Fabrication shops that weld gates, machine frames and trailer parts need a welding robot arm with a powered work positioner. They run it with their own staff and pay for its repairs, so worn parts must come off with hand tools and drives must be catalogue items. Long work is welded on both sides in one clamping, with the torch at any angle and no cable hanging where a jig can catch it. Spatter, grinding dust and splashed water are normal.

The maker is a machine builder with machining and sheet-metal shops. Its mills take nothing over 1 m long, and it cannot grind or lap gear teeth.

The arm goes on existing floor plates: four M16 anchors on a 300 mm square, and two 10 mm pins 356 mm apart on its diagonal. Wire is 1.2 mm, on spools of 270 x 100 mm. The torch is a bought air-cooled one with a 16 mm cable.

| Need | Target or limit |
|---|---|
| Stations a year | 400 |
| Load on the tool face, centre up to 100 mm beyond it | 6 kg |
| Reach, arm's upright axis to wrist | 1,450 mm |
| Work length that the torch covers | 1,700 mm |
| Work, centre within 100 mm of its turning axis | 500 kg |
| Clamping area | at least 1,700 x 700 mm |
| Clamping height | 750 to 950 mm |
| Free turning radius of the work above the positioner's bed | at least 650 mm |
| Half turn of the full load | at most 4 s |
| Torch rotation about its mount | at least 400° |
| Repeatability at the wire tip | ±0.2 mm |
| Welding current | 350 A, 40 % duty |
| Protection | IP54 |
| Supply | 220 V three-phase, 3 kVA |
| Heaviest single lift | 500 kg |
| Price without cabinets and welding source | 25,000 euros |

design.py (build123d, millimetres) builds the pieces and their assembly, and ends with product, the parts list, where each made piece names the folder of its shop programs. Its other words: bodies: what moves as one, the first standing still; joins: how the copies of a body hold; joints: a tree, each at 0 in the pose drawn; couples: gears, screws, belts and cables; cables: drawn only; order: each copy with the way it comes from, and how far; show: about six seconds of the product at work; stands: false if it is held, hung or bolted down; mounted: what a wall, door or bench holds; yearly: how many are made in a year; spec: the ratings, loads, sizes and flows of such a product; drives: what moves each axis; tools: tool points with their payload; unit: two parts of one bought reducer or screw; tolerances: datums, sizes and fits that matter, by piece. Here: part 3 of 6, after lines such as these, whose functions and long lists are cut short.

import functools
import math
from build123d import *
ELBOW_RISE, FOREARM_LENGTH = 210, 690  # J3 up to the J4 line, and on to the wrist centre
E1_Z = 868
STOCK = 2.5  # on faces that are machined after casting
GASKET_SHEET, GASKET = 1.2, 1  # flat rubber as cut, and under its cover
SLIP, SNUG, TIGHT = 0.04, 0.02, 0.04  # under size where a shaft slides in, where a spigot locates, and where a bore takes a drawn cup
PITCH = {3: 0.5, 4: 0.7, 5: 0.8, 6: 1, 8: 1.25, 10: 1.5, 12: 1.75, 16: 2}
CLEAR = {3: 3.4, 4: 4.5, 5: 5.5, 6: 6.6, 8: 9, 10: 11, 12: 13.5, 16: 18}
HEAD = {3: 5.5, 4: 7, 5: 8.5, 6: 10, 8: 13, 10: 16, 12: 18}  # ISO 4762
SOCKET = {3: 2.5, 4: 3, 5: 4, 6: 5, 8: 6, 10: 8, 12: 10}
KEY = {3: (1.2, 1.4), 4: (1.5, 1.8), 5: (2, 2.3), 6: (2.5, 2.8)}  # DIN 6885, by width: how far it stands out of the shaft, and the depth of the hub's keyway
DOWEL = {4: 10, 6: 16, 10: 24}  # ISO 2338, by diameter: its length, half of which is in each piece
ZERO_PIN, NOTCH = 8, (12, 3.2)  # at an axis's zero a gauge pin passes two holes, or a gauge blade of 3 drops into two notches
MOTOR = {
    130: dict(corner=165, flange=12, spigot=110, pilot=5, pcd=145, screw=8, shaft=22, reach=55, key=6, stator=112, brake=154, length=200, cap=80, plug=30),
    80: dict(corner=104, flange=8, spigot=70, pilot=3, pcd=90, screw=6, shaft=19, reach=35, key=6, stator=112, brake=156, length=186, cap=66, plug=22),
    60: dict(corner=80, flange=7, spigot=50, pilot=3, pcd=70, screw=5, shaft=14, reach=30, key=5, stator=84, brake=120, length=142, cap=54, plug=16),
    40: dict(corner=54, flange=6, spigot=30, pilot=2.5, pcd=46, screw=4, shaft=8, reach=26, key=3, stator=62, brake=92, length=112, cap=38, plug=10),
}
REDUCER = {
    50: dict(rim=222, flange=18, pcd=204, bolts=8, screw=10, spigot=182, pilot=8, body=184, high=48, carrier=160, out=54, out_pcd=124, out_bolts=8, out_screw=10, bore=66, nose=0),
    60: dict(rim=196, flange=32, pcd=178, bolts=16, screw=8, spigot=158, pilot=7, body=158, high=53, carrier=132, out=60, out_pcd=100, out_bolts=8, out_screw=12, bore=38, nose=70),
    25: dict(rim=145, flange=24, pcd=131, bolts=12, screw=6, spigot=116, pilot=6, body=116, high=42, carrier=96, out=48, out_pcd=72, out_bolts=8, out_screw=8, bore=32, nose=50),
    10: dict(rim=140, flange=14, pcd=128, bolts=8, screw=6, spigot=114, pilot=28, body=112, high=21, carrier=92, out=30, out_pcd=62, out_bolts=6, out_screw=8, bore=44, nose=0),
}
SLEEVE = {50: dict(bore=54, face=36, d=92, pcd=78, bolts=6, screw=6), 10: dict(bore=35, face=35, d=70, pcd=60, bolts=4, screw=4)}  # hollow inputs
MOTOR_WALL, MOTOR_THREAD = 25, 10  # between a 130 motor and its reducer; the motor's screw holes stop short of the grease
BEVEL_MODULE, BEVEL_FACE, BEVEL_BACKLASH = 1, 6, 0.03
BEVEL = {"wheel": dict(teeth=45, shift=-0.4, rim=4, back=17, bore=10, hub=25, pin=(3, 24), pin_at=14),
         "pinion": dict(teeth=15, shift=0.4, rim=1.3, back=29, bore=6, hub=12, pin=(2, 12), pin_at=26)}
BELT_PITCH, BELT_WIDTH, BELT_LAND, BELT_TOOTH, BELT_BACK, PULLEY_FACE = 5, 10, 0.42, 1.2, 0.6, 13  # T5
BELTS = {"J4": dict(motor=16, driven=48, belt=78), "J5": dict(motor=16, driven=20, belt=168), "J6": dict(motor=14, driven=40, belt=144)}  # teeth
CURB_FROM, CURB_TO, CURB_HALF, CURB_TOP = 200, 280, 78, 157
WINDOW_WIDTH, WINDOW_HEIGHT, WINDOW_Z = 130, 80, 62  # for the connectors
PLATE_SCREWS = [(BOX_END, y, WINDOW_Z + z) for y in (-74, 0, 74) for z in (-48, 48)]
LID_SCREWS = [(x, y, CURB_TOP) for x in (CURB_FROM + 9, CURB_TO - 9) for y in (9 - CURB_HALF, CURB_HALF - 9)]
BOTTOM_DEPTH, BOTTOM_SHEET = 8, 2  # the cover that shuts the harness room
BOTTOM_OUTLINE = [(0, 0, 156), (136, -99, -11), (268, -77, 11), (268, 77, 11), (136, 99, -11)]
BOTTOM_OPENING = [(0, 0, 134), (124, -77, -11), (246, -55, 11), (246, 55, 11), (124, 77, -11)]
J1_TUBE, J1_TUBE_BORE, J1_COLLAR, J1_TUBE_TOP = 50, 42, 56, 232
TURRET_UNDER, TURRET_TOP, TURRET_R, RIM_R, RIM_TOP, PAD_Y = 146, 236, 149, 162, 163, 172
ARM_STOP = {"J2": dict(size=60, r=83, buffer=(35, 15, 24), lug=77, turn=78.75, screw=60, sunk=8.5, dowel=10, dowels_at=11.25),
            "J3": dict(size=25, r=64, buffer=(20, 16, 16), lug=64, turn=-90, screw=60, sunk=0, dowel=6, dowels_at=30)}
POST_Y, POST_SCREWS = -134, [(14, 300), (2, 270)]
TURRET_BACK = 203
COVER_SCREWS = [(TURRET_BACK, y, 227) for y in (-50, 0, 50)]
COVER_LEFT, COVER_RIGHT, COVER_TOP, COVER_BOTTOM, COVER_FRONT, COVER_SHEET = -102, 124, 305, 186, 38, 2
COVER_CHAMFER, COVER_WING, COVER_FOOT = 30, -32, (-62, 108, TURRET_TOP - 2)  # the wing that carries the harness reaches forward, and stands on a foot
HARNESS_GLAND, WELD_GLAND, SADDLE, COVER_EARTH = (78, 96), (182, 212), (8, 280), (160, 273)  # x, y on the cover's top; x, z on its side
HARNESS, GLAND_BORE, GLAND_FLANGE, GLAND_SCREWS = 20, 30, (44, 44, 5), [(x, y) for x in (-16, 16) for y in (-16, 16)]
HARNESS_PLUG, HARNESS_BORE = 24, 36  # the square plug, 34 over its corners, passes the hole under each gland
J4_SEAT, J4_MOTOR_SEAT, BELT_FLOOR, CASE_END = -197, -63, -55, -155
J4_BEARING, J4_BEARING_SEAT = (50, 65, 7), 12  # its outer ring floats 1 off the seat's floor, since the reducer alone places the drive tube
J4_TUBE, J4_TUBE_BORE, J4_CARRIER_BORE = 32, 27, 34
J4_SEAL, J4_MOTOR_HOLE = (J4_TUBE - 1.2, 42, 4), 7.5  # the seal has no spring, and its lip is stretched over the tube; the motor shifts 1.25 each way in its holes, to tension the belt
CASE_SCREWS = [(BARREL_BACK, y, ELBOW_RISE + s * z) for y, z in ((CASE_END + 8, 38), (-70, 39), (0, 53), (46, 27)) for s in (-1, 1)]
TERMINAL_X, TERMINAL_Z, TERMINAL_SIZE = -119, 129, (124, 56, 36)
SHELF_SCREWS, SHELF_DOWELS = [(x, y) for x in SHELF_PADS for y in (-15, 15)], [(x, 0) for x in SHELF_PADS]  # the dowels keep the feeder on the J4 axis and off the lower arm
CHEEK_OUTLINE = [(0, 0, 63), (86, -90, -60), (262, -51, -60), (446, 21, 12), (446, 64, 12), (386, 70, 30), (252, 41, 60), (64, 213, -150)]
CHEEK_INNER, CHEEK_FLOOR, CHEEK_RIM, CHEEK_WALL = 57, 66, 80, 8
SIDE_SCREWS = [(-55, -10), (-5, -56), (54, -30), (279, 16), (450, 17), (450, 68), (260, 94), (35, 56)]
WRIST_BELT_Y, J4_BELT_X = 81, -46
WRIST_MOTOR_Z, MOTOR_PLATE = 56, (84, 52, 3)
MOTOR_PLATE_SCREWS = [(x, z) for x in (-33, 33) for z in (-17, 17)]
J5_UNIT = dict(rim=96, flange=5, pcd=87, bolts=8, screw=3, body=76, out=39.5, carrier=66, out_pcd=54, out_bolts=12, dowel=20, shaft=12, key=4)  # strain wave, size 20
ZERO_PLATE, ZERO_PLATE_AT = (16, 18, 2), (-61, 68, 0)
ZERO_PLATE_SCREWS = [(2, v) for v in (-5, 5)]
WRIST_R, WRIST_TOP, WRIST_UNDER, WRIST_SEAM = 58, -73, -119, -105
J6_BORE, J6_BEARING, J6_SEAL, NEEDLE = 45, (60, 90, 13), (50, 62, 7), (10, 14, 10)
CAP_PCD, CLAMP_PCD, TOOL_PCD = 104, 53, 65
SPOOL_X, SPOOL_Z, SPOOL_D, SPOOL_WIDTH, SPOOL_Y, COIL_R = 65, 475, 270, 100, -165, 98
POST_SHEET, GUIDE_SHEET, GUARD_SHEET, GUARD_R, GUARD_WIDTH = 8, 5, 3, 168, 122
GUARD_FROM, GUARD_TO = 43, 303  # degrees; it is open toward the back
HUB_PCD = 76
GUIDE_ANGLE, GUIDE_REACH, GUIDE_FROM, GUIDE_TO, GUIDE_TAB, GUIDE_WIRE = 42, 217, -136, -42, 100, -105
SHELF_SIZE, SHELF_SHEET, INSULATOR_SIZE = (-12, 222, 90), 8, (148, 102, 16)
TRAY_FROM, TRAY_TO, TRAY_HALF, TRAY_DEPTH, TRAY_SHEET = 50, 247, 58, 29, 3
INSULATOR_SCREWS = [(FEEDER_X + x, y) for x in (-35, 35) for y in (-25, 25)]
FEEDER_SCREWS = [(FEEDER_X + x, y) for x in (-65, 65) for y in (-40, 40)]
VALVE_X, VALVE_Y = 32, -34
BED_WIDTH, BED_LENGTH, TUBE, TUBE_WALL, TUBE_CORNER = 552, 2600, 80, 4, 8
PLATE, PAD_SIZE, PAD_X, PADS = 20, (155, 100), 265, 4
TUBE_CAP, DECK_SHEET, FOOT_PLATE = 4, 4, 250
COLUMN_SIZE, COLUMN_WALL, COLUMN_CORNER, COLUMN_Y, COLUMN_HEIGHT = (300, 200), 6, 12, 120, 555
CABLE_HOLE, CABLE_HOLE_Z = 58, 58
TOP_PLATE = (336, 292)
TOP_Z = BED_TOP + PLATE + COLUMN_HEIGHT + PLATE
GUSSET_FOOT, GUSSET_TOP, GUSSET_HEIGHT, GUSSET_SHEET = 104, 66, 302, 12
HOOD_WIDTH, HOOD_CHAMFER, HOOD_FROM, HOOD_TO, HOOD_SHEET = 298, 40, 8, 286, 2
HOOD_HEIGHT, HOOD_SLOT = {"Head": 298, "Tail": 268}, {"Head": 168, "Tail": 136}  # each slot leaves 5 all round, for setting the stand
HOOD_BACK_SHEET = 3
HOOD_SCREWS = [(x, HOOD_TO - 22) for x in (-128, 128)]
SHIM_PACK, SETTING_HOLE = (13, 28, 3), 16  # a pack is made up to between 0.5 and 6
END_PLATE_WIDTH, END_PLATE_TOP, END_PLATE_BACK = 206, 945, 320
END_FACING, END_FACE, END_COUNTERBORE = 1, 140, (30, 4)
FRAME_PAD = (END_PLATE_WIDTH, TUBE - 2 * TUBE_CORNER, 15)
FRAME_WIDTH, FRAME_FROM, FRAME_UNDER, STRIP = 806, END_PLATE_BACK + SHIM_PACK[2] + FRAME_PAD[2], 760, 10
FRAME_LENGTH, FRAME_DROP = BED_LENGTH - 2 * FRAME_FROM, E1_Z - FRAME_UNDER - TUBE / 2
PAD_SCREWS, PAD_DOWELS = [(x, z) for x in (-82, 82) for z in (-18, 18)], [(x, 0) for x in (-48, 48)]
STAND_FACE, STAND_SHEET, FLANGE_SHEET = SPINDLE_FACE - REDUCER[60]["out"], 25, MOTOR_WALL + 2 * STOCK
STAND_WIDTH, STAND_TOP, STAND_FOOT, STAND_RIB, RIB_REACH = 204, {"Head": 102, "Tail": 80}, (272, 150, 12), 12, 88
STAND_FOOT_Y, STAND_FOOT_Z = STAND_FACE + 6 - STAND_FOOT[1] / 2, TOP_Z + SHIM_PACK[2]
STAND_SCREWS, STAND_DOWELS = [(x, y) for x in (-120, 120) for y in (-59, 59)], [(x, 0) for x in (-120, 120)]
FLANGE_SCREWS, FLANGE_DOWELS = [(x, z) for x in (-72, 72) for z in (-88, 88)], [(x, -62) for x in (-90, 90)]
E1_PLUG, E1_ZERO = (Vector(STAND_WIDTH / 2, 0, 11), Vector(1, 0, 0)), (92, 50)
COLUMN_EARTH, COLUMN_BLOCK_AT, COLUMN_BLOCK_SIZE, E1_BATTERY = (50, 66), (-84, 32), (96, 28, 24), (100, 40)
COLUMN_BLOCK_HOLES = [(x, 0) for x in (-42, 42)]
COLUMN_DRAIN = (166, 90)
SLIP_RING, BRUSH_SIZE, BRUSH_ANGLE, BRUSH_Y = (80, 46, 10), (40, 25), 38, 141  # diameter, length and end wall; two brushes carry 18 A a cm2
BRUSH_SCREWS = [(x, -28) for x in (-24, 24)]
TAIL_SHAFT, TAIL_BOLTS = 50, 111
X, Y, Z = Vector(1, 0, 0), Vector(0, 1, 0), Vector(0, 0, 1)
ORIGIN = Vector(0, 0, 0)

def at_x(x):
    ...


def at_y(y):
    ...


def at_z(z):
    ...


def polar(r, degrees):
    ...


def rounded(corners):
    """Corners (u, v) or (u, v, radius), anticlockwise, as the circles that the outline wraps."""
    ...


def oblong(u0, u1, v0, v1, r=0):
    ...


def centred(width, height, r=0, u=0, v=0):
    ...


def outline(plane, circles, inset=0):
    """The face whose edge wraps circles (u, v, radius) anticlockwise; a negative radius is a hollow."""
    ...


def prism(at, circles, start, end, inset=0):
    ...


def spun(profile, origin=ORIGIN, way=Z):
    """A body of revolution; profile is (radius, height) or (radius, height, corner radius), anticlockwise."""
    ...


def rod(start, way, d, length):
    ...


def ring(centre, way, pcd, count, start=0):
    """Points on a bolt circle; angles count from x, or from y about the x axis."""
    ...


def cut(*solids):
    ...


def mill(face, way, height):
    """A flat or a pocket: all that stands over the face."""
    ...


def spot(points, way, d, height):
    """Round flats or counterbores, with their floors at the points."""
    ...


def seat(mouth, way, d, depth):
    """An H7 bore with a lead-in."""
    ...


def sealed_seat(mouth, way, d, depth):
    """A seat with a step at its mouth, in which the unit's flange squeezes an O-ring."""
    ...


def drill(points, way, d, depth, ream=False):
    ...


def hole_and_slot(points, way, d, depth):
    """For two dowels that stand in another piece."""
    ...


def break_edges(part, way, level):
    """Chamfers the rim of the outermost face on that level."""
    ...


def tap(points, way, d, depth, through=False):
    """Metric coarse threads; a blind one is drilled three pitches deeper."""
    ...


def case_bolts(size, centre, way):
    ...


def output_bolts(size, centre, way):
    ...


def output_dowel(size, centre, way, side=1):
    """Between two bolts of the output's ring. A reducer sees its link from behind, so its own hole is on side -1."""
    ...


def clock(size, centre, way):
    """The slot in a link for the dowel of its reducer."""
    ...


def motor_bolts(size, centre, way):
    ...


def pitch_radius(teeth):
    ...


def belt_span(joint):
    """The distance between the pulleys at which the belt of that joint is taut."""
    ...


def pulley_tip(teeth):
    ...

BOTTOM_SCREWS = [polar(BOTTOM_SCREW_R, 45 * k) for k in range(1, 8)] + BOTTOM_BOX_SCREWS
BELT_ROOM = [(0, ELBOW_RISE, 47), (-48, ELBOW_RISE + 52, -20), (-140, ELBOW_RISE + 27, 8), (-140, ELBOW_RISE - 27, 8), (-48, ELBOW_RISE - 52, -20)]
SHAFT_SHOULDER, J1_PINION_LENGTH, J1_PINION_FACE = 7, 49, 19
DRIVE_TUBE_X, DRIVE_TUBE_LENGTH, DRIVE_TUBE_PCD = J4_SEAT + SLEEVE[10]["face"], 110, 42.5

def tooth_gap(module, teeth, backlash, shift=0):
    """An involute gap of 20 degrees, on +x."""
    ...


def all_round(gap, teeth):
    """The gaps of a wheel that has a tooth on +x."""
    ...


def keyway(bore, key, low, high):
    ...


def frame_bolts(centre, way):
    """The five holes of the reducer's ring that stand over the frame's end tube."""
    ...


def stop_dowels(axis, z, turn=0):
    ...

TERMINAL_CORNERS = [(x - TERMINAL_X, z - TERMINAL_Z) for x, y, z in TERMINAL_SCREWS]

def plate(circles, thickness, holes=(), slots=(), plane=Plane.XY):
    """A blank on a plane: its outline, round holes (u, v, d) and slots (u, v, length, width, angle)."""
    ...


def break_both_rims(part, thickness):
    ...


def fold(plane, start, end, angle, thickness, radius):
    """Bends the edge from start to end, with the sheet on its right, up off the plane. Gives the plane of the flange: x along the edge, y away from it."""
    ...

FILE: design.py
def channel(width, depth, length, thickness, radius, holes=(), flange_holes=()):
    """A U that runs along x from 0, with its back on z = 0."""
    half, leg = width / 2 - thickness - radius, depth - thickness - radius
    plate(oblong(0, length, -half, half), thickness, holes)
    for start, end in (((0, half), (length, half)), ((length, -half), (0, -half))):
        plate(oblong(0, length, 0, leg), thickness, flange_holes, plane=fold(Plane.XY, start, end, 90, thickness, radius))


PANEL_SIZE, PANEL_SHEET, SOCKET_THREAD, BRAKE_THREAD, GAS_THREAD = (166, 112), 3, 28, 20, 12
INLETS = {"power": (0, -13), "signal": (44, -19), "welding": (-45, -19), "brake": (44, 22), "gas": (-18, 27)}
SHANKS = {"signal": SOCKET_THREAD, "welding": SOCKET_THREAD, "brake": BRAKE_THREAD, "gas": GAS_THREAD}
POWER_SOCKET = dict(flange=50.8, thick=3.2, holes=39.7, front=44.5, reach=19, rear=41, cut_out=42)  # MIL-DTL-5015 box receptacle, shell 28
POWER_SCREWS = [(p.X, p.Y) for p in ring(ORIGIN, Z, POWER_SOCKET["holes"] * math.sqrt(2), 4, 45)]
GREASE_OUTLET, PANEL_EARTH = (-46, 24), (14, 27)


def make_connector_plate():
    with BuildPart() as panel:
        plate(centred(*PANEL_SIZE, 6), PANEL_SHEET, [*((y, z - WINDOW_Z, CLEAR[5]) for x, y, z in PLATE_SCREWS), (*GREASE_OUTLET, GAS_THREAD + 0.4), (*PANEL_EARTH, CLEAR[5]),
                                                     (*INLETS["power"], POWER_SOCKET["cut_out"]), *((*INLETS[line], d + 0.4) for line, d in SHANKS.items())])
        tap([Vector(INLETS["power"]) + Vector(x, y, PANEL_SHEET) for x, y in POWER_SCREWS], Z, 3, PANEL_SHEET, through=True)
    return panel.part


BOTTOM_EDGE = [(u, v, r - 0.5) for u, v, r in BOTTOM_OUTLINE]


def make_bottom_cover():
    with BuildPart() as cover:
        plate(BOTTOM_EDGE, BOTTOM_SHEET, [(x, y, CLEAR[4]) for x, y in BOTTOM_SCREWS])
    return cover.part


LID_X, LID_SIZE, LID_SHEET = (CURB_FROM + CURB_TO) / 2, (CURB_TO - CURB_FROM - 1, 2 * CURB_HALF - 1), 4
LID_VENT = (6, 14, 9)  # thread, and the head's diameter and height
BOARD_SIZE, BOARD_Y, BOARD_HOLES, STANDOFF = (50, 64, 1.6), -22, [(x, y) for x in (-21, 21) for y in (-28, 28)], 7
BOARD_INLET, BOARD_OUTLET = (0, -20, 0), (0, 16, 0)
BATTERY_Y, BATTERY_HOLES = 36, [(-20, 0), (20, 0)]


def make_battery_lid():
    with BuildPart() as lid:
        plate(centred(*LID_SIZE, 7), LID_SHEET, [(x - LID_X, y, CLEAR[5]) for x, y, z in LID_SCREWS])
        tap([(x, y + BOARD_Y, LID_SHEET) for x, y in BOARD_HOLES] + [(x, y + BATTERY_Y, LID_SHEET) for x, y in BATTERY_HOLES], Z, 3, LID_SHEET, through=True)
        tap([(0, 0, LID_SHEET)], Z, LID_VENT[0], LID_SHEET, through=True)
    return lid.part


def make_battery_board():
    """Shares the backup cell out to the arm's six absolute encoders; E1 has a cell of its own"""
    with BuildPart() as board:
        plate(centred(*BOARD_SIZE[:2]), BOARD_SIZE[2], [(x, y, 3.2) for x, y in BOARD_HOLES])
    return board.part


COVER_BEND = 2
TURRET_BLOCK_SIZE, TURRET_BLOCK_Z, TURRET_BLOCK_HOLES = (72, 40, 40), 262, [(x, 0, 0) for x in (-12, 12)]  # the harness's plug goes straight down into it through the gland's hole
SADDLE_HOLES = [(x, 0, 0) for x in (-23, 23)]


def make_turret_cover():
    """Drawn in the turret's coordinates: a top that is cut out round the J1 motor, two sides, a back with a chamfer, and the wing's front with its foot."""
    t, r = COVER_SHEET, COVER_BEND
    back, setback = TURRET_BACK + t, (t + r) * math.tan(math.radians(22.5))
    end, left, right, wing = back - COVER_CHAMFER - setback, COVER_LEFT + t + r, COVER_RIGHT - t - r, COVER_WING + t + r
    top = Plane((0, 0, COVER_TOP), x_dir=X, z_dir=-Z)  # its v is -y
    def side(z):
        return COVER_TOP - t - r - z
    right_holes = [(*WELD_GLAND, GLAND_BORE), (*COVER_EARTH, CLEAR[5]), *((HARNESS_GLAND[0] + x, TURRET_BLOCK_Z, CLEAR[4]) for x, y, z in TURRET_BLOCK_HOLES),
                   *((SADDLE[0] + x, SADDLE[1], CLEAR[4]) for x, y, z in SADDLE_HOLES)]
    with BuildPart() as cover:
        plate(rounded([(wing + 3, -right), (end - 3, -right), (end - 3, 3 - right), (end, 3 - right), (end, -left - 3), (end - 3, -left - 3), (end - 3, -left), (COVER_FRONT, -left),
                       (COVER_FRONT, 68), (end - 5.5, 68, 2), (end - 5.5, -68, 2), (wing, -68), (wing, 3 - right), (wing + 3, 3 - right)]), t,
              [(HARNESS_GLAND[0] + x, y - HARNESS_GLAND[1], d) for x, y, d in ((0, 0, HARNESS_BORE), *((*at, CLEAR[4]) for at in GLAND_SCREWS))], plane=top)
        slope = fold(top, (end, -left - 3), (end, 3 - right), 45, t, r)
        width, run = right - left - 6, COVER_CHAMFER * math.sqrt(2) - 2 * setback
        plate(oblong(0, width, 0, run), t, plane=slope)
        drop = COVER_TOP - COVER_CHAMFER - setback
        plate(oblong(0, width, 0, drop - COVER_BOTTOM), t, [(y - left - 3, drop - z, CLEAR[6]) for x, y, z in COVER_SCREWS], plane=fold(slope, (0, run), (width, run), 45, t, r))
        for front, v, way, clear, holes in ((COVER_FRONT, -left, 1, 120, []), (wing + 3, -right, -1, 94, right_holes)):
            start, stop = ((front, v), (end - 3, v))[::way]
            corners = [(front, 0), (end - 3, 0), (end - 3, 3), (end + 7, 3), (back - 1, side(drop)), (back - 1, side(COVER_BOTTOM)), (clear, side(COVER_BOTTOM)),
                       (clear, side(TURRET_TOP + 3), 10), (front, side(TURRET_TOP + 3))][::way]
            plate(rounded([((x - start[0]) * way, *rest) for x, *rest in corners]), t, [((x - start[0]) * way, side(z), d) for x, z, d in holes], plane=fold(top, start, stop, 90, t, r))
        wall = fold(top, (wing, 3 - right), (wing, -68), 90, t, r)
        width, height, foot = right - 3 - 68, side(COVER_FOOT[2] + t + r), 2 * (right - 3 - COVER_FOOT[1])
        plate(rounded([(0, 0), (width, 0), (width, height - 4), (foot, height - 4), (foot, height), (0, height)]), t, plane=wall)
        inside, reach = Plane(wall.origin + wall.z_dir * t, x_dir=wall.x_dir, z_dir=-wall.z_dir), COVER_WING - r - COVER_FOOT[0]
        plate(oblong(0, foot, 0, reach + 9), t, [(foot / 2, reach, CLEAR[6])], plane=fold(inside, (foot, -height), (0, -height), 90, t, r))
    return cover.part


CASE_SHEET = 4
CASE_OUTLINE = [(0, 0, 60), (-52, 68, -22), (CASE_END + 8, 38, 8), (CASE_END + 8, -38, 8), (-52, -68, -22)]
CASE_HOLES = [(y, z - ELBOW_RISE) for x, y, z in CASE_SCREWS]


def belt_case_blank():
    with BuildPart() as blank:
        plate(CASE_OUTLINE, CASE_SHEET, [(0, 0, J4_SEAL[1] - 2), *((u, v, CLEAR[4]) for u, v in CASE_HOLES)])
    return blank.part


def make_belt_case_cover():
    with BuildPart() as cover:
        add(belt_case_blank())
        seat((0, 0, CASE_SHEET), Z, J4_SEAL[1], CASE_SHEET + 0.5)
    return cover.part


def make_side_gasket():
    with BuildPart() as gasket:
        with BuildSketch(mode=Mode.PRIVATE) as opening:
            add(outline(Plane.XY, CHEEK_OUTLINE, 6))
            with Locations(*SIDE_SCREWS):
                Circle(7, mode=Mode.SUBTRACT)
        with BuildSketch():
            add(outline(Plane.XY, CHEEK_OUTLINE))
            add(opening.sketch, mode=Mode.SUBTRACT)
            with Locations(*SIDE_SCREWS):
                Circle(CLEAR[4] / 2, mode=Mode.SUBTRACT)
        extrude(amount=GASKET_SHEET)
    return gasket.part


def flat_gasket(outer, opening, screw_points, screw):
    with BuildPart() as gasket:
        plate(outer, GASKET_SHEET, [(u, v, CLEAR[screw]) for u, v in screw_points])
        cut(prism(at_z, opening, 0, GASKET_SHEET))
    return gasket.part


def make_panel_gasket():
    return flat_gasket(centred(*PANEL_SIZE, 6), centred(WINDOW_WIDTH, WINDOW_HEIGHT, 12), [(y, z - WINDOW_Z) for x, y, z in PLATE_SCREWS], 5)


def make_lid_gasket():
    return flat_gasket(centred(*LID_SIZE, 7), centred(LID_SIZE[0] - 15, LID_SIZE[1] - 31, 8), [(x - LID_X, y) for x, y, z in LID_SCREWS], 5)


def make_bottom_gasket():
    return flat_gasket(BOTTOM_EDGE, BOTTOM_OPENING, BOTTOM_SCREWS, 4)


def make_case_gasket():
    return flat_gasket(CASE_OUTLINE, [(u, v - ELBOW_RISE, r) for u, v, r in BELT_ROOM], CASE_HOLES, 4)


def make_terminal_gasket():
    return flat_gasket(centred(*TERMINAL_SIZE[:2], 5), centred(102, 44, 9), TERMINAL_CORNERS, 4)


def make_cap_gasket():
    return flat_gasket([(0, 0, WRIST_R - 0.5)], [(0, 0, J6_BEARING[1] / 2)], [(p.X, p.Y) for p in ring(ORIGIN, Z, CAP_PCD, 6)], 4)


def make_motor_plate():
    """Its slots tension the belt"""
    with BuildPart() as carrier:
        plate(centred(*MOTOR_PLATE[:2], 5), MOTOR_PLATE[2], [(0, 0, MOTOR[40]["spigot"] + 0.3), *((p.X, p.Y, CLEAR[4]) for p in motor_bolts(40, ORIGIN, Z))],
              [(x, z, 10, CLEAR[4], 0) for x, z in MOTOR_PLATE_SCREWS])
    return carrier.part


def make_zero_plate():
    """At the zero of J5 its notch faces the one in the wrist."""
    with BuildPart() as mark:
        plate(centred(*ZERO_PLATE[:2], 1), ZERO_PLATE[2], [(u, v, CLEAR[3]) for u, v in ZERO_PLATE_SCREWS], [(-ZERO_PLATE[0] / 2 - 1, 0, *NOTCH, 0)])
    return mark.part


VALVE_SCREWS = [(VALVE_X + x, VALVE_Y) for x in (-8, 8)]


def shelf_blank():
    start, end, width = SHELF_SIZE
    with BuildPart() as blank:
        plate(oblong(start, end, -width / 2, width / 2, 5), SHELF_SHEET)
    return blank.part


def make_feeder_shelf():
    with BuildPart() as shelf:
        add(shelf_blank())
        for points, size in ((SHELF_SCREWS, 8), (INSULATOR_SCREWS, 6), (VALVE_SCREWS, 4)):
            drill([(x, y, SHELF_SHEET) for x, y in points], Z, CLEAR[size], SHELF_SHEET)
        hole_and_slot([(x, y, SHELF_SHEET) for x, y in SHELF_DOWELS], Z, 6, SHELF_SHEET + 0.5)
        tap([(4, -SHELF_SIZE[2] / 2, SHELF_SHEET / 2)], -Y, 4, 8)  # spare, for a hose clip
    return shelf.part


def make_feeder_tray():
    length = TRAY_TO - TRAY_FROM
    with BuildPart() as tray:
        channel(2 * TRAY_HALF, TRAY_DEPTH, length, TRAY_SHEET, TRAY_SHEET, [(x - TRAY_FROM, y, CLEAR[6]) for x, y in FEEDER_SCREWS], [(x, 14, 6) for x in (16, length / 2, length - 16)])
    return tray.part


def hub_holes(turn=0):
    return [(*polar(HUB_PCD / 2, 45 + 90 * k - turn), CLEAR[6]) for k in range(4)]


def make_spool_post():
    """Its origin is on the spool's axis."""
    low = 256 - SPOOL_Z
    with BuildPart() as post:
        plate([(0, 0, 50), (-62, -100, 20), (-82, low + 4, 4), (-44, low + 8, 4), (34, -128, -60)], POST_SHEET, hub_holes() + [(x - SPOOL_X, z - SPOOL_Z, CLEAR[10]) for x, z in POST_SCREWS])
    return post.part


def make_guide_arm():
    """Its origin is on the spool's axis, and its x points the way that the wire leaves."""
    t = GUIDE_SHEET
    with BuildPart() as arm:
        plate([(0, 0, 50), (110, -125, -30), (GUIDE_REACH - 16, GUIDE_FROM, 0), (GUIDE_REACH, GUIDE_FROM, 0), (GUIDE_REACH, GUIDE_TO, 0), (GUIDE_REACH - 16, GUIDE_TO, 0)], t,
              hub_holes(GUIDE_ANGLE), [(GUIDE_REACH - 34, -86, 58, 9, 90)])
        width = GUIDE_TO - GUIDE_FROM
        plate(rounded([(0, 0), (width, 0), (width, GUIDE_TAB, 5), (24, GUIDE_TAB, 5), (0, 20)]), t, [(GUIDE_TO - GUIDE_WIRE, GUIDE_EYE, GAS_THREAD + 0.4)], [(58, GUIDE_TAB - 14, 50, 8, 0)],
              plane=fold(Plane.XY, (GUIDE_REACH, GUIDE_TO), (GUIDE_REACH, GUIDE_FROM), 90, t, t))
    return arm.part


GUIDE_Y = POST_Y - POST_SHEET
GUARD_Y = GUIDE_Y - GUIDE_SHEET
GUIDE_EYE = GUIDE_Y - 2 * GUIDE_SHEET - (SPOOL_Y - SPOOL_WIDTH / 2)


def make_guard_back():
    with BuildPart() as back:
        plate([(0, 0, GUARD_R)], GUARD_SHEET, hub_holes())
    return back.part


def make_guard_band():
    with BuildPart() as band:
        with BuildSketch(Plane.XZ):
            with Locations((GUARD_R - GUARD_SHEET / 2, GUARD_WIDTH / 2)):
                Rectangle(GUARD_SHEET, GUARD_WIDTH)
        revolve(axis=Axis.Z, revolution_arc=GUARD_TO - GUARD_FROM)
    return band.part


# ================================================================ positioner
RAIL_X = (BED_WIDTH - TUBE) / 2
RAIL_LENGTH, MEMBER_LENGTH = BED_LENGTH - 2 * TUBE_CAP, BED_WIDTH - 2 * TUBE
FRAME_SIDE_LENGTH, FRAME_END_LENGTH = FRAME_LENGTH - 2 * TUBE_CAP, FRAME_WIDTH - 2 * TUBE


def square_tube(length):
    """80 x 80 x 4, along x about its middle."""
    with BuildPart() as tube:
        with BuildSketch(Plane.YZ):
            RectangleRounded(TUBE, TUBE, TUBE_CORNER)
            RectangleRounded(TUBE - 2 * TUBE_WALL, TUBE - 2 * TUBE_WALL, TUBE_CORNER - TUBE_WALL, mode=Mode.SUBTRACT)
        extrude(amount=length / 2, both=True)
    return tube.part


def make_bed_rail():
    return square_tube(RAIL_LENGTH)


def make_cross_member():
    return square_tube(MEMBER_LENGTH)


def make_end_member():
    with BuildPart() as member:
        add(square_tube(MEMBER_LENGTH))
        tap([(82 * (k - 1.5), -TUBE / 2, 0) for k in range(4)], -Y, 5, TUBE_WALL, through=True)
    return member.part


def make_frame_side():
    return square_tube(FRAME_SIDE_LENGTH)


def make_frame_end():
    with BuildPart() as end:
        add(square_tube(FRAME_END_LENGTH))
        drill([(x, -TUBE / 2, z) for x, z in PAD_SCREWS], -Y, SETTING_HOLE, TUBE_WALL)  # behind the pad: room for its screws' tips over a thin shim pack
    return end.part


def make_tube_cap():
    with BuildPart() as cap:
        plate(centred(TUBE, TUBE, TUBE_CORNER), TUBE_CAP)
    return cap.part


def make_anchor_pad():
    with BuildPart() as pad:
        plate(centred(*PAD_SIZE, 4), PLATE)
        drill([(50, 0, PLATE)], Z, CLEAR[16], PLATE)
    return pad.part


def make_foot_plate():
    with BuildPart() as foot:
        plate(centred(BED_WIDTH, FOOT_PLATE, 3), PLATE, [(0, COLUMN_DRAIN[0] - FOOT_PLATE / 2, COLUMN_DRAIN[1])])
        break_both_rims(foot, PLATE)
    return foot.part


def make_deck():
    with BuildPart() as deck:
        plate(centred(BED_WIDTH - 2 * TUBE_CORNER, BED_LENGTH - 2 * FOOT_PLATE), DECK_SHEET)
        break_edges(deck, Z, DECK_SHEET)
    return deck.part


def make_outer_column_half():
    with BuildPart() as half:
        channel(COLUMN_SIZE[0], COLUMN_SIZE[1] / 2, COLUMN_HEIGHT, COLUMN_WALL, COLUMN_CORNER - COLUMN_WALL, [(CABLE_HOLE_Z, 0, CABLE_HOLE)])
        tap([(x, y, 0) for x in (400, 455) for y in (-40, 40)], -Z, 3, COLUMN_WALL, through=True)  # for the rating plate
    return half.part


def make_inner_column_half():
    with BuildPart() as half:
        channel(COLUMN_SIZE[0], COLUMN_SIZE[1] / 2, COLUMN_HEIGHT, COLUMN_WALL, COLUMN_CORNER - COLUMN_WALL)
    return half.part


def make_gusset():
    with BuildPart() as gusset:
        plate(rounded([(0, 0), (GUSSET_FOOT, 0), (GUSSET_TOP, GUSSET_HEIGHT, 24), (0, GUSSET_HEIGHT)]), GUSSET_SHEET)
        cut(prism(at_z, rounded([(16, 232, 7), (60, 232, 7), (54, GUSSET_HEIGHT - 16, 12), (16, GUSSET_HEIGHT - 16, 7)]), 0, GUSSET_SHEET))  # lifting slot
        break_both_rims(gusset, GUSSET_SHEET)
    return gusset.part


COLUMN_DUCT = (0, 58, 48)


def make_top_plate():
    with BuildPart() as top:
        plate(oblong(-TOP_PLATE[0] / 2, TOP_PLATE[0] / 2, 0, TOP_PLATE[1], 3), PLATE, [COLUMN_DUCT])
        break_both_rims(top, PLATE)
        tap([(x, y + STAND_FOOT_Y, PLATE) for x, y in STAND_SCREWS], Z, 12, PLATE, through=True)
        pins, deep = [(x, y + STAND_FOOT_Y, PLATE) for x, y in STAND_DOWELS], DOWEL[10] / 2
        drill(pins, Z, 10, deep, ream=True)
        cut(*(spun([(0, -deep - 3.5), (5, -deep - 1.7), (5, 0), (0, 0)], p) for p in pins))  # blind, so that the dowels stay in; the holes end in the drill's point
        tap([(*COLUMN_EARTH, PLATE)], Z, 5, 9)
        tap([(COLUMN_BLOCK_AT[0] + x, COLUMN_BLOCK_AT[1] + y, PLATE) for x, y in COLUMN_BLOCK_HOLES], Z, 4, 9)
        tap([(E1_BATTERY[0] + x, E1_BATTERY[1] + y, PLATE) for x, y in BATTERY_HOLES], Z, 3, 7)
        drill([(x, y, PLATE) for x, y in HOOD_SCREWS], Z, CLEAR[6], PLATE)
    return top.part


HOOD_BEND, HOOD_DEPTH = 2, HOOD_TO - HOOD_BACK_SHEET - HOOD_FROM - HOOD_SHEET


def hood_outline(end, inset=0):
    half, top, c, radius = HOOD_WIDTH / 2 - inset, HOOD_HEIGHT[end] - inset, HOOD_CHAMFER - inset * (2 - math.sqrt(2)), HOOD_BEND + HOOD_SHEET - inset
    return [(half, 0), (half, top - c, radius), (half - c, top, radius), (c - half, top, radius), (-half, top - c, radius), (-half, 0)]


def hood_shell(end):
    """Upright is y, and it runs along z. The motor's hood has vents."""
    with BuildPart() as shell:
        add(prism(at_z, rounded(hood_outline(end) + hood_outline(end, HOOD_SHEET)[::-1]), 0, HOOD_DEPTH))
        if end == "Head":
            cut(*(prism(at_x, centred(32, 6, 2.9, 226, HOOD_DEPTH / 2 + 30 * (k - 3)), -HOOD_WIDTH, HOOD_WIDTH) for k in range(7)))
    return shell.part


def hood_front(end):
    with BuildPart() as front:
        plate(rounded(hood_outline(end)), HOOD_SHEET)
        break_edges(front, Z, HOOD_SHEET)
    return front.part


def hood_back(end):
    """It drops over the spindle, and its two feet are bent inward to carry weld nuts."""
    t, slot, axis = HOOD_BACK_SHEET, HOOD_SLOT[end] / 2, E1_Z - TOP_Z
    feet = [(-141, -113), (113, 141)]
    def foot(a, b):
        return [(a - 3, 0), (a - 3, 9), (a, 9), (a, 2 * t), (b, 2 * t), (b, 9), (b + 3, 9), (b + 3, 0)]
    with BuildPart() as back:
        plate(rounded([*hood_outline(end), *foot(*feet[0]), (-slot, 0), (-slot, axis + slot, slot - 1), (slot, axis + slot, slot - 1), (slot, 0), *foot(*feet[1])]), t)
        for a, b in feet:
            plate(oblong(0, b - a, 0, 26), t, plane=fold(Plane.XY, (b, 2 * t), (a, 2 * t), 90, t, t))
        drill([(x, 0, HOOD_TO - y) for x, y in HOOD_SCREWS], -Y, CLEAR[6], t)
    return back.part


def make_head_hood_shell():
    return hood_shell("Head")


def make_head_hood_front():
    return hood_front("Head")


def make_head_hood_back():
    return hood_back("Head")


def make_tail_hood_shell():
    return hood_shell("Tail")


def make_tail_hood_front():
    return hood_front("Tail")


def make_tail_hood_back():
    return hood_back("Tail")


STAND_HEIGHT = E1_Z - STAND_FOOT_Z - STAND_FOOT[2]

def stand_plate(end, opening):
    """Its origin is on the axis, and z = 0 is its outer face."""
    plate(rounded([(-STAND_WIDTH / 2, -STAND_HEIGHT), (STAND_WIDTH / 2, -STAND_HEIGHT), (STAND_WIDTH / 2, STAND_TOP[end], 20), (-STAND_WIDTH / 2, STAND_TOP[end], 20)]), STAND_SHEET)
    cut(prism(at_z, opening, 0, STAND_SHEET))


def make_head_stand():
    """It carries the E1 flange, and the motor passes through it."""
    with BuildPart() as stand:
        stand_plate("Head", centred(140, 140, 20))
        tap([(x, y, STAND_SHEET) for x, y in FLANGE_SCREWS], Z, 12, STAND_SHEET, through=True)
        drill([(x, y, STAND_SHEET) for x, y in FLANGE_DOWELS], Z, 10, STAND_SHEET, ream=True)
        drill([(*E1_ZERO, STAND_SHEET)], Z, ZERO_PIN + 2, STAND_SHEET)
    return stand.part


def e1_flange_blank():
    with BuildPart() as blank:
        plate(centred(STAND_WIDTH, STAND_WIDTH, 20), FLANGE_SHEET, [(0, 0, MOTOR[130]["spigot"] - 6)])
    return blank.part


def make_e1_flange():
    """The wall between the reducer and the motor of E1."""
    unit, motor = REDUCER[60], MOTOR[130]
    inner, outer = Vector(0, 0, FLANGE_SHEET - STOCK), Vector(0, 0, STOCK)
    with BuildPart() as flange:
        add(e1_flange_blank())
        drill([(x, y, FLANGE_SHEET) for x, y in FLANGE_SCREWS], Z, CLEAR[12], FLANGE_SHEET)
        spot([inner], Z, unit["rim"] + 2, STOCK)
        sealed_seat(inner, Z, unit["spigot"], unit["pilot"] + 1)
        tap(case_bolts(60, inner, Z), Z, unit["screw"], 16)
        drill([(*E1_ZERO, FLANGE_SHEET)], Z, ZERO_PIN, FLANGE_SHEET - 9, ream=True)
        spot([(*E1_ZERO, 10)], -Z, ZERO_PIN + 2, 10)
        hole_and_slot([(x, y, 0) for x, y in FLANGE_DOWELS], -Z, 10, DOWEL[10] / 2 + 1)
        mill(outline(at_z(STOCK), centred(134, 134, 10.5)), -Z, STOCK)
        sealed_seat(outer, -Z, motor["spigot"], MOTOR_WALL - unit["pilot"])
        tap(motor_bolts(130, outer, Z), -Z, motor["screw"], MOTOR_THREAD)
        mouth, way = E1_PLUG
        drill([mouth + outer], way, 5, (STAND_WIDTH - motor["spigot"]) / 2 + 0.5)
        tap([mouth + outer], way, 6, 11)
    return flange.part


def make_tail_stand():
    with BuildPart() as stand:
        stand_plate("Tail", [(0, 0, TAIL_SHAFT / 2 + 10)])
        tap(ring(ORIGIN, Z, TAIL_BOLTS * math.sqrt(2), 4, 45), -Z, 12, STAND_SHEET, through=True)
    return stand.part


def make_stand_foot():
    """Its ends stand out beside the stand, where a drill reaches the dowel holes once it is in line."""
    with BuildPart() as foot:
        plate(centred(*STAND_FOOT[:2], 4), STAND_FOOT[2], [(x, y, SETTING_HOLE) for x, y in STAND_SCREWS])
        drill([(x, y, STAND_FOOT[2]) for x, y in STAND_DOWELS], Z, 10, STAND_FOOT[2], ream=True)
        tap([(x, y + BRUSH_Y - STAND_FOOT_Y, STAND_FOOT[2]) for x, y in BRUSH_SCREWS], Z, 6, STAND_FOOT[2], through=True)
    return foot.part


def make_stand_rib():
    with BuildPart() as rib:
        plate(rounded([(12, 0), (RIB_REACH, 0), (RIB_REACH, 14), (14, 190), (0, 190), (0, 12)]), STAND_RIB)
    return rib.part


def end_plate_blank():
    half, top, low = END_PLATE_WIDTH / 2, END_PLATE_TOP - E1_Z, FRAME_UNDER - E1_Z
    with BuildPart() as blank:
        plate(rounded([(-half, low), (half, low), (half, top - 20), (half - 20, top), (20 - half, top), (-half, top - 20)]), PLATE, [(0, 0, REDUCER[60]["nose"] - 6)])
    return blank.part


def make_frame_end_plate():
    """It is bolted to a pad on the frame."""
    face, (sunk, depth) = PLATE - END_FACING, END_COUNTERBORE
    with BuildPart() as end:
        add(end_plate_blank())
        spot([(0, 0, face)], Z, END_FACE, END_FACING)
        seat((0, 0, face), Z, REDUCER[60]["nose"], face + 0.5)
        drill(frame_bolts((0, 0, face), Z), Z, CLEAR[12], face)
        clock(60, (0, 0, face), Z)
        drill([(-E1_ZERO[0], E1_ZERO[1], PLATE)], Z, ZERO_PIN, 12, ream=True)
        drill([(x, y - FRAME_DROP, PLATE) for x, y in PAD_SCREWS], Z, SETTING_HOLE, PLATE)
        spot([(x, y - FRAME_DROP, PLATE - depth) for x, y in PAD_SCREWS], Z, sunk, depth)
        drill([(x, y - FRAME_DROP, PLATE) for x, y in PAD_DOWELS], Z, 10, PLATE, ream=True)
    return end.part


def make_frame_pad():
    with BuildPart() as pad:
        plate(centred(*FRAME_PAD[:2], 4), FRAME_PAD[2])
        tap([(x, y, FRAME_PAD[2]) for x, y in PAD_SCREWS], Z, 12, FRAME_PAD[2], through=True)
        drill([(x, y, FRAME_PAD[2]) for x, y in PAD_DOWELS], Z, 10, FRAME_PAD[2], ream=True)
    return pad.part


def fixture_strip(length, count):
    with BuildPart() as strip:
        plate(centred(length, TUBE), STRIP)
        break_both_rims(strip, STRIP)
        tap([(200 * (k - (count - 1) / 2), 0, STRIP) for k in range(count)], Z, 10, STRIP, through=True)
    return strip.part


def make_long_strip():
    return fixture_strip(FRAME_LENGTH, 10)


def make_short_strip():
    return fixture_strip(FRAME_END_LENGTH, 3)


# ================================================================ bought units, to their outer sizes
def thread(points, way, d, depth, male=False, pitch=None):
    return [{"male": male, "d": d, "pitch": pitch or PITCH[d], "from": list(Vector(p)), "to": list(Vector(p) - way * depth)} for p in points]


def holes(points, way, d, depth):
    cut(*(rod(p, -way, d, depth) for p in points))


def tube_profile(bore, d, low, high):
    return [(bore / 2, low), (d / 2, low), (d / 2, high), (bore / 2, high)]


def round_part(profile):
    with BuildPart() as part:
        add(spun(profile))
    return part.part


def make_screw(d, length):
    """ISO 4762"""
    head = HEAD[d] / 2
    with BuildPart() as screw:
        add(spun([(0, -length), (d / 2 - 0.4, -length), (d / 2, 0.4 - length), (d / 2, 0), (head, 0), (head, 0.9 * d), (head - 0.1 * d, d), (0, d)]))
        with BuildSketch(Plane.XY.offset(d)):
            RegularPolygon(SOCKET[d] / 2, 6, major_radius=False)
        extrude(amount=-0.55 * d, mode=Mode.SUBTRACT)
    return screw.part


def make_set_screw(d, length):
    """ISO 4026"""
    with BuildPart() as screw:
        add(spun([(0, -length), (d / 2 - 0.5 * PITCH[d], -length), (d / 2, 0.5 * PITCH[d] - length), (d / 2, 0), (0, 0)]))
        with BuildSketch():
            RegularPolygon(d / 4, 6, major_radius=False)
        extrude(amount=-0.4 * length, mode=Mode.SUBTRACT)
    return screw.part


def make_nut(d, flats, height):
    with BuildPart() as nut:
        with BuildSketch():
            RegularPolygon(flats / 2, 6, major_radius=False)
            Circle(d / 2, mode=Mode.SUBTRACT)
        extrude(amount=height)
    return nut.part


def motor_section(size, start, end, notched=True):
    """The square body of a servo motor between two depths behind its flange face."""
    m = MOTOR[size]
    with BuildSketch(Plane.XY.offset(-end)) as section:
        Rectangle(size, size)
        Circle(m["corner"] / 2, mode=Mode.INTERSECT)
        if notched:
            with PolarLocations(m["pcd"] / 2 + 8, 4, 45):
                RectangleRounded(HEAD[m["screw"]] + 18, HEAD[m["screw"]] + 12, HEAD[m["screw"]] / 2 + 2, mode=Mode.SUBTRACT)
    extrude(section.sketch, amount=end - start)


def plug_place(size, part):
    """Where the lead leaves the power plug or the encoder plug, which stand on the motor's +y side."""
    m = MOTOR[size]
    return Vector(0, size / 2 + {130: 42, 80: 16, 60: 11, 40: 2}[size], 24 - m["stator"]) if part == "power" else Vector(0, m["cap"] / 2 + {130: 42, 80: 18, 60: 12, 40: 3}[size], -(m["brake"] + m["length"]) / 2)


def plug(size, part):
    top, d = plug_place(size, part), min(MOTOR[size]["plug"], MOTOR[size]["length"] - MOTOR[size]["brake"] - 4)
    add(prism(at_y, centred(d + 3, d + 3, 2, 0, top.Z), size * 0.3, size * 0.3 + (top.Y - size * 0.3) * 0.62))
    add(rod(top, -Y, d, top.Y - size * 0.3))


def make_motor_stator(size):
    m = MOTOR[size]
    with BuildPart() as frame:
        motor_section(size, 0, m["flange"], notched=False)
        motor_section(size, m["flange"], m["stator"])
        add(spun([(0, 0), (m["spigot"] / 2, 0), (m["spigot"] / 2, m["pilot"] - 0.5), (m["spigot"] / 2 - 0.5, m["pilot"]), (0, m["pilot"])]))
        if size >= 80:  # cooling ribs
            cut(*(prism(at_z, centred(4, size / 40, 0, side * size / 2, k * size / 14), -m["flange"] - 6, 34 - m["stator"]) for side in (-1, 1) for k in range(-3, 4)))
        plug(size, "power")
        holes(motor_bolts(size, ORIGIN, Z), Z, CLEAR[m["screw"]] if size >= 80 else m["screw"], m["flange"])
        cut(rod((0, 0, -m["stator"]), Z, m["shaft"] + 3.1, m["stator"] + m["pilot"]), rod((0, 0, 8 - m["stator"]), Z, size * 0.52, m["stator"] - m["flange"] - 12))
    return frame.part


def make_motor_brake(size):
    m = MOTOR[size]
    with BuildPart() as brake:
        motor_section(size, m["stator"], m["brake"])
        chamfer(brake.faces().sort_by(Axis.Z)[0].edges(), size / 80)
        cut(rod((0, 0, -m["brake"]), Z, m["shaft"] + 3.1, m["brake"]), rod((0, 0, -m["stator"] - 10), Z, size * 0.62, 6))
        if size == 130:  # the sunk heads of its through bolts
            for at in (p for start in (-17, 17) for p in ring((0, 0, 4 - m["brake"]), Z, 110, 4, start)):
                cut(rod(at, -Z, 9, 4))
                add(facing(at, -Z) * make_screw(4, 1))
    return brake.part


def make_motor_encoder(size):
    m = MOTOR[size]
    with BuildPart() as encoder:
        if size >= 80:
            add(spun([(0, -m["length"]), (m["cap"] / 2, -m["length"], size / 25), (m["cap"] / 2, -m["brake"]), (0, -m["brake"])]))
        else:
            motor_section(size, m["brake"], m["length"])
        plug(size, "encoder")
        cut(rod((0, 0, -m["brake"] - 12), Z, m["cap"] * 0.6, 12))
    return encoder.part


def shaft_key(shaft, key, low, high):
    """A parallel key with round ends, in its seat on +x."""
    add(prism(at_x, oblong(0.02 - key / 2, key / 2 - 0.02, low, high, key / 2 - 0.1), shaft / 2 - key / 2, shaft / 2 + KEY[key][0]))


def make_motor_rotor(size):
    """Shaft, magnets, brake disc and encoder disc."""
    m = MOTOR[size]
    r, neck, shoulder = m["shaft"] / 2, m["shaft"] / 2 + 1.5, SHAFT_SHOULDER if size >= 80 else m["pilot"]
    discs = [(m["cap"] * 0.27, -m["brake"] - 10, -m["brake"] - 7), (size * 0.3, -m["stator"] - 9, -m["stator"] - 5), (size * 0.25, 8.2 - m["stator"], -m["flange"] - 4.2)]
    with BuildPart() as rotor:
        add(spun([(0, discs[0][1]), (neck, discs[0][1]), (neck, shoulder), (r, shoulder), (r, m["reach"] - 0.5), (r - 0.5, m["reach"]), (0, m["reach"])]))
        add([rod((0, 0, low), Z, 2 * radius, high - low) for radius, low, high in discs])
        shaft_key(m["shaft"], m["key"], 11, m["reach"] - 3)
        if size >= 80:
            holes([(0, 0, m["reach"])], Z, 6, 16)
    return rotor.part


def case_outlet(size):
    """The grease outlet of a solid reducer, on the output side of its discs: (mouth, way, depth of its thread)"""
    u = REDUCER[size]
    way = Vector(*polar(1, 360 / u["bolts"]))
    return way * u["body"] / 2 + Z * (u["high"] - 9), way, (u["body"] - u["carrier"]) / 2 - 7


def make_reducer_case(size):
    """The pin ring. z = 0 is its seat."""
    u = REDUCER[size]
    inner, spigot, rim, body = u["carrier"] / 2 + 0.1, (u["spigot"] - 1.5 * SLIP) / 2, u["rim"] / 2, u["body"] / 2
    with BuildPart() as case:
        add(spun([(inner, -u["pilot"]), (spigot - 0.5, -u["pilot"]), (spigot, 0.5 - u["pilot"]), (spigot, 0), (rim, 0), (rim, u["flange"] - 1), (rim - 1, u["flange"]), (body, u["flange"]),
                  (body, u["high"]), (inner, u["high"]), (inner, u["high"] - 5), (inner + 6, u["high"] - 5), (inner + 6, 2), (inner, 2)]))
        holes(case_bolts(size, ORIGIN, Z), -Z, CLEAR[u["screw"]], u["flange"])
        for axis, stop in ARM_STOP.items():
            if stop["size"] == size:  # two pin holes in its flange
                holes(stop_dowels(axis, u["flange"], stop["turn"]), Z, stop["dowel"], DOWEL[stop["dowel"]] / 2)
        if u["nose"]:
            mouth, way, depth = case_outlet(size)
            holes([mouth], way, 6, depth)
            holes([mouth], way, 3, depth + 2)
    return case.part


def make_reducer_carrier(size):
    """The output, with the cycloid discs and cranks that it carries."""
    u = REDUCER[size]
    r, low, top = (u["carrier"] - 1.5 * SLIP) / 2, 1 - u["pilot"], u["out"] + 6 * bool(u["nose"])
    with BuildPart() as carrier:
        add(spun([(0, low), (r, low), (r, 2.1), (r + 5.5, 2.1), (r + 5.5, u["high"] - 5.1), (r, u["high"] - 5.1), (r, u["out"] - 0.5), (r - 0.5, u["out"]), (0, u["out"])]))
        if u["nose"]:
            add(rod((0, 0, u["out"]), Z, u["nose"], 6))
            cut(rod((0, 0, low), Z, u["bore"], top - low))
        else:  # hollow: the guard tube passes its output end
            cut(rod((0, 0, low), Z, u["bore"], top - low - 10), rod((0, 0, low), Z, J1_TUBE + 0.1 if size == 50 else J4_CARRIER_BORE, top - low))
            cut(rod((0, 0, 4), Z, u["bore"] + 6, 8))  # the bearing of the input
        holes(output_bolts(size, (0, 0, u["out"]), Z), Z, u["out_screw"], 2.2 * u["out_screw"])
        holes(output_dowel(size, (0, 0, u["out"]), Z, -1), Z, 6, DOWEL[6] / 2)
        if size == 50:
            cut(spun([(0, u["out"] - 2), (J1_TUBE / 2, u["out"] - 2), (J1_TUBE / 2 + 1, u["out"]), (0, u["out"])]))
            holes(output_dowel(size, (0, 0, u["out"]), Z), Z, 6, 9)
            holes(output_dowel(size, (0, 0, u["out"]), Z), Z, 4, top - low)
    return carrier.part


def make_reducer_sleeve(size):
    """The hollow input of a hollow reducer."""
    u, s = REDUCER[size], SLEEVE[size]
    r = u["bore"] / 2 - 0.1
    with BuildPart() as sleeve:
        add(spun([(s["bore"] / 2, -s["face"]), (s["d"] / 2, -s["face"]), (s["d"] / 2, 7 - s["face"]), (r, 7 - s["face"]), (r, 4.1), (r + 3, 4.1), (r + 3, 11.9), (r, 11.9),
                  (r, u["out"] - 10.2), (s["bore"] / 2, u["out"] - 10.2)]))
        holes(ring((0, 0, -s["face"]), Z, s["pcd"], s["bolts"]), -Z, s["screw"], 7)
    return sleeve.part


INPUT_WEB = 18


def make_input_gear(size, motor):
    """Supplied with a solid reducer and keyed on the motor's shaft; z = 0 is the motor's face."""
    m = MOTOR[motor]
    with BuildPart() as gear:
        add(spun(tube_profile(CLEAR[6], REDUCER[size]["bore"] - 2, SHAFT_SHOULDER, m["reach"] + INPUT_WEB)))
        cut(rod(ORIGIN, Z, m["shaft"], m["reach"] + 1))
        keyway(m["shaft"], m["key"], 0, m["reach"] + 1)
    return gear.part


def make_sealing_cap(d):
    return round_part([(0, -2), (d / 2 - 2, -2), (d / 2 - 2, -5), (d / 2, -5), (d / 2, 0), (0, 0)])


def make_shaft_seal(shaft, d, width):
    return round_part([(shaft / 2, 0), (d / 2, 0), (d / 2, width), (d / 2 - 1.5, width), (d / 2 - 1.5, 1.5), (shaft / 2 + 2, 1.5), (shaft / 2 + 2, width - 2), (shaft / 2, width - 2)])


def make_bearing_ring(bearing, outer):
    """One ring of a sealed bearing; the rolling elements go with the inner one."""
    bore, d, width = bearing
    pitch, land, ridge = (bore + d) / 4, (d - bore) / 16, 0.1 * outer
    race = [(pitch - land + ridge, 0), (pitch - land + ridge, width / 4 - ridge), (pitch + land + ridge, width / 2), (pitch - land + ridge, 3 * width / 4 + ridge), (pitch - land + ridge, width)]
    return round_part([(d / 2, 0), (d / 2, width), *race[::-1]] if outer else [(bore / 2, width), (bore / 2, 0), *race])


def make_small_bearing_ring(bearing, outer):
    """The balls and seals go with the outer ring."""
    bore, d, width = bearing
    inner = bore + 0.32 * (d - bore)
    return round_part(tube_profile(inner + 0.5, d, 0, width) if outer else tube_profile(bore, inner, 0, width))


def make_j5_reducer_housing():
    """The J5 reducer has its z along the J5 axis, from the wrist centre."""
    u = J5_UNIT
    top, inner = CHEEK_FLOOR + u["flange"], u["carrier"] / 2 + 0.1
    with BuildPart() as housing:
        add(spun([(inner, 43), (u["body"] / 2, 43), (u["body"] / 2, CHEEK_FLOOR), (u["rim"] / 2, CHEEK_FLOOR), (u["rim"] / 2, top), (u["shaft"] / 2 + 0.05, top), (u["shaft"] / 2 + 0.05, 66), (inner, 66)]))
        holes(ring((0, 0, top), Z, u["pcd"], u["bolts"], 180 / u["bolts"]), Z, CLEAR[u["screw"]], u["flange"])
    return housing.part


def make_j5_reducer_output():
    """Output flange and flexspline."""
    u = J5_UNIT
    r = u["carrier"] / 2
    with BuildPart() as output:
        add(spun([(0, u["out"] - 3), (15, u["out"] - 3), (15, u["out"]), (r, u["out"]), (r, 52), (26, 52), (26, 65.8), (25, 65.8), (25, 50), (0, 50)]))
        holes(ring((0, 0, u["out"]), Z, u["out_pcd"], u["out_bolts"]), -Z, 3, 7)
        holes([(u["dowel"], 0, u["out"])], -Z, 4 + SLIP, DOWEL[4] / 2 + 1)
    return output.part


PULLEY_END = WRIST_BELT_Y + 11


def make_j5_wave_generator():
    with BuildPart() as generator:
        add([rod((0, 0, 57), Z, J5_UNIT["shaft"], PULLEY_END - 57), rod((0, 0, 57), Z, 49, 8.8)])
        shaft_key(J5_UNIT["shaft"], J5_UNIT["key"], WRIST_BELT_Y - 5, PULLEY_END - 2)
    return generator.part


def make_bevel(which):
    """Its origin is where the two axes cross, and its hub is on +z, with the pin's hole along x."""
    g, m = BEVEL[which], BEVEL_MODULE
    reach = m * math.hypot(*(each["teeth"] for each in BEVEL.values())) / 2
    cone, inner = math.asin(m * g["teeth"] / 2 / reach), 1 - BEVEL_FACE / reach
    along, across = Vector(math.sin(cone), 0, math.cos(cone)), Vector(math.cos(cone), 0, -math.sin(cone))
    def on_cone(share, height):
        at = (along * reach + across * height) * share
        return at.X, at.Z
    tip, front, rim = (1 + g["shift"]) * m, on_cone(inner, (g["shift"] - 1.5) * m), on_cone(1, -g["rim"])
    virtual = g["teeth"] / math.cos(cone)  # the teeth on the back cone are those of a spur gear with so many
    sections = [Plane((along * reach - across * m * virtual / 2) * share, x_dir=across, z_dir=along).location * tooth_gap(m * share, virtual, BEVEL_BACKLASH * share, g["shift"]) for share in (inner - 0.05, 1.05)]
    with BuildPart() as gear:
        add(spun([(g["bore"] / 2, front[1]), front, on_cone(inner, tip), on_cone(1, tip), rim, (g["hub"] / 2, rim[1]), (g["hub"] / 2, g["back"]), (g["bore"] / 2, g["back"])]))
        cut(*all_round(Solid.make_loft(sections, ruled=True), g["teeth"]))
        cut(rod((-g["hub"] / 2, 0, g["pin_at"]), X, g["pin"][0], g["hub"]))
    return gear.part


def make_spring_pin(d, length):
    """ISO 8752, about its middle, with its slot in the line of the load."""
    r, wall = d / 2, d / 5
    with BuildPart() as pin:
        add(spun([(r - wall, -length / 2), (r - wall / 2, -length / 2), (r, wall - length / 2), (r, length / 2 - wall), (r - wall / 2, length / 2), (r - wall, length / 2)]))
        cut(prism(at_z, centred(d, 0.12 * d, 0, r), -length / 2, length / 2))
    return pin.part


def make_shim(bore, d, thickness):
    return round_part(tube_profile(bore, d, 0, thickness))


def toothed_rim(teeth, flange):
    tip = pulley_tip(teeth)
    with BuildSketch(Plane.XY.offset(flange - PULLEY_FACE / 2)) as rim:
        Circle(tip)
        with PolarLocations(tip, teeth):
            Polygon((0.2, 1.7), (-1.5, 1), (-1.5, -1), (0.2, -1.7), align=None, mode=Mode.SUBTRACT)
    extrude(rim.sketch, amount=PULLEY_FACE - 2 * flange)
    if flange:
        add([rod((0, 0, z), Z, 2 * tip + 5, flange) for z in (-PULLEY_FACE / 2, PULLEY_FACE / 2 - flange)])


PULLEY_KEY = {MOTOR[40]["shaft"]: MOTOR[40]["key"], MOTOR[60]["shaft"]: MOTOR[60]["key"], J5_UNIT["shaft"]: J5_UNIT["key"]}


def set_screw_place(bore):
    return Vector(0, bore / 2 + 5, PULLEY_FACE / 2 + 2.6)


def make_pulley(teeth, bore):
    """Centred on the belt, with a groove on +x. The key carries the torque, and the set screw only keeps it in place."""
    with BuildPart() as pulley:
        toothed_rim(teeth, 1)
        add(rod((0, 0, PULLEY_FACE / 2), Z, bore + 10, 5.2))
        cut(rod((0, 0, -PULLEY_FACE), Z, bore, 3 * PULLEY_FACE), rod((0, 0, set_screw_place(bore).Z), Y, 3, bore + 2))
        keyway(bore, PULLEY_KEY[bore], -PULLEY_FACE, PULLEY_FACE)
    return pulley.part


def make_j4_pulley():
    """It has no flanges, so that the belt slides on."""
    with BuildPart() as pulley:
        toothed_rim(BELTS["J4"]["driven"], 0)
        add(spun(tube_profile(J4_BEARING[0], J4_BEARING[0] + 4, -13, -PULLEY_FACE / 2)))  # it clamps the bearing's inner ring
        cut(rod((0, 0, -8), Z, SLEEVE[10]["bore"], 16), rod((0, 0, -8), Z, J4_BEARING[0], 2))
        holes(ring((0, 0, PULLEY_FACE / 2), Z, DRIVE_TUBE_PCD, 4), Z, CLEAR[4], PULLEY_FACE)
    return pulley.part


def belt_layout(joint):
    """Radii and span; the length of a straight run; the angle at which the upper run leaves the motor's pulley; and how far along that run the first tooth lies."""
    teeth, span = BELTS[joint], belt_span(joint)
    small, large = pitch_radius(teeth["motor"]), pitch_radius(teeth["driven"])
    lean, slope = math.asin((large - small) / span), math.asin(WRIST_MOTOR_Z / span)
    run, leaves = span * math.cos(lean), math.pi / 2 + lean
    groove_at = {"J4": 0, "J5": slope, "J6": math.pi / teeth["driven"] - slope}[joint]  # on the driven pulley, from the line of the centres
    return small, large, span, run, leaves, (run + (leaves - groove_at) * large) % BELT_PITCH


def make_belt(joint):
    """Round the motor's pulley at the origin and the driven one on +x."""
    (small, large, span, run, leaves, first), count = belt_layout(joint), BELTS[joint]["belt"]
    def point(s, out):
        if s < run:
            return (small + out) * math.cos(leaves) + s * math.sin(leaves), (small + out) * math.sin(leaves) - s * math.cos(leaves)
        if (s := s - run) < 2 * leaves * large:
            return span + (large + out) * math.cos(leaves - s / large), (large + out) * math.sin(leaves - s / large)
        if (s := s - 2 * leaves * large) < run:
            return span + (large + out) * math.cos(leaves) - s * math.sin(leaves), -(large + out) * math.sin(leaves) - s * math.cos(leaves)
        return (small + out) * math.cos(-leaves - (s - run) / small), (small + out) * math.sin(-leaves - (s - run) / small)
    tooth = [(-1.32, 0), (-0.88, BELT_TOOTH), (0.88, BELT_TOOTH), (1.32, 0)]
    inside = [(*point((first + k * BELT_PITCH + s) % (count * BELT_PITCH), -BELT_LAND - depth), -BELT_WIDTH / 2) for k in range(count) for s, depth in tooth]
    with BuildPart() as belt:
        add(prism(at_z, [(0, 0, small + BELT_BACK), (span, 0, large + BELT_BACK)], -BELT_WIDTH / 2, BELT_WIDTH / 2))
        extrude(Face(Wire.make_polygon(inside[::-1])), amount=BELT_WIDTH, dir=Z, mode=Mode.SUBTRACT)
    return belt.part


def make_needle_bearing():
    return round_part(tube_profile(NEEDLE[0], NEEDLE[1], 0, NEEDLE[2]))


def make_end_washer():
    return round_part(tube_profile(CLEAR[6], 30, 0, 3))


# The torch hangs from the tool face, which is its z = 0.
SENSOR_END, SENSOR_SCREW, NECK_D = -105, -44, 18
# The neck plugs into the sensor, a key pin in its collar sets the way that it points, and a union nut draws the collar up
NECK_PLUG, NECK_COLLAR, NECK_KEY, NECK_KEY_R = (16, 14), (34, 4), (4, 6), 14  # diameter and length of each
UNION_THREAD, UNION_NUT = (40, 12), (52, 48, 3)  # the nut's diameter, flats and lip
NECK_KNEE, NECK_BEND, NECK_ANGLE, NECK_RUN, NOZZLE_LENGTH = -165, 50, 25, 30, 100
NECK_WAY = Vector(math.sin(math.radians(NECK_ANGLE)), 0, -math.cos(math.radians(NECK_ANGLE)))
NECK_CORNER = Vector(0, 0, NECK_KNEE - NECK_BEND * math.tan(math.radians(NECK_ANGLE / 2)))
NECK_END = NECK_CORNER + NECK_WAY * (NECK_KNEE - NECK_CORNER.Z + NECK_RUN)
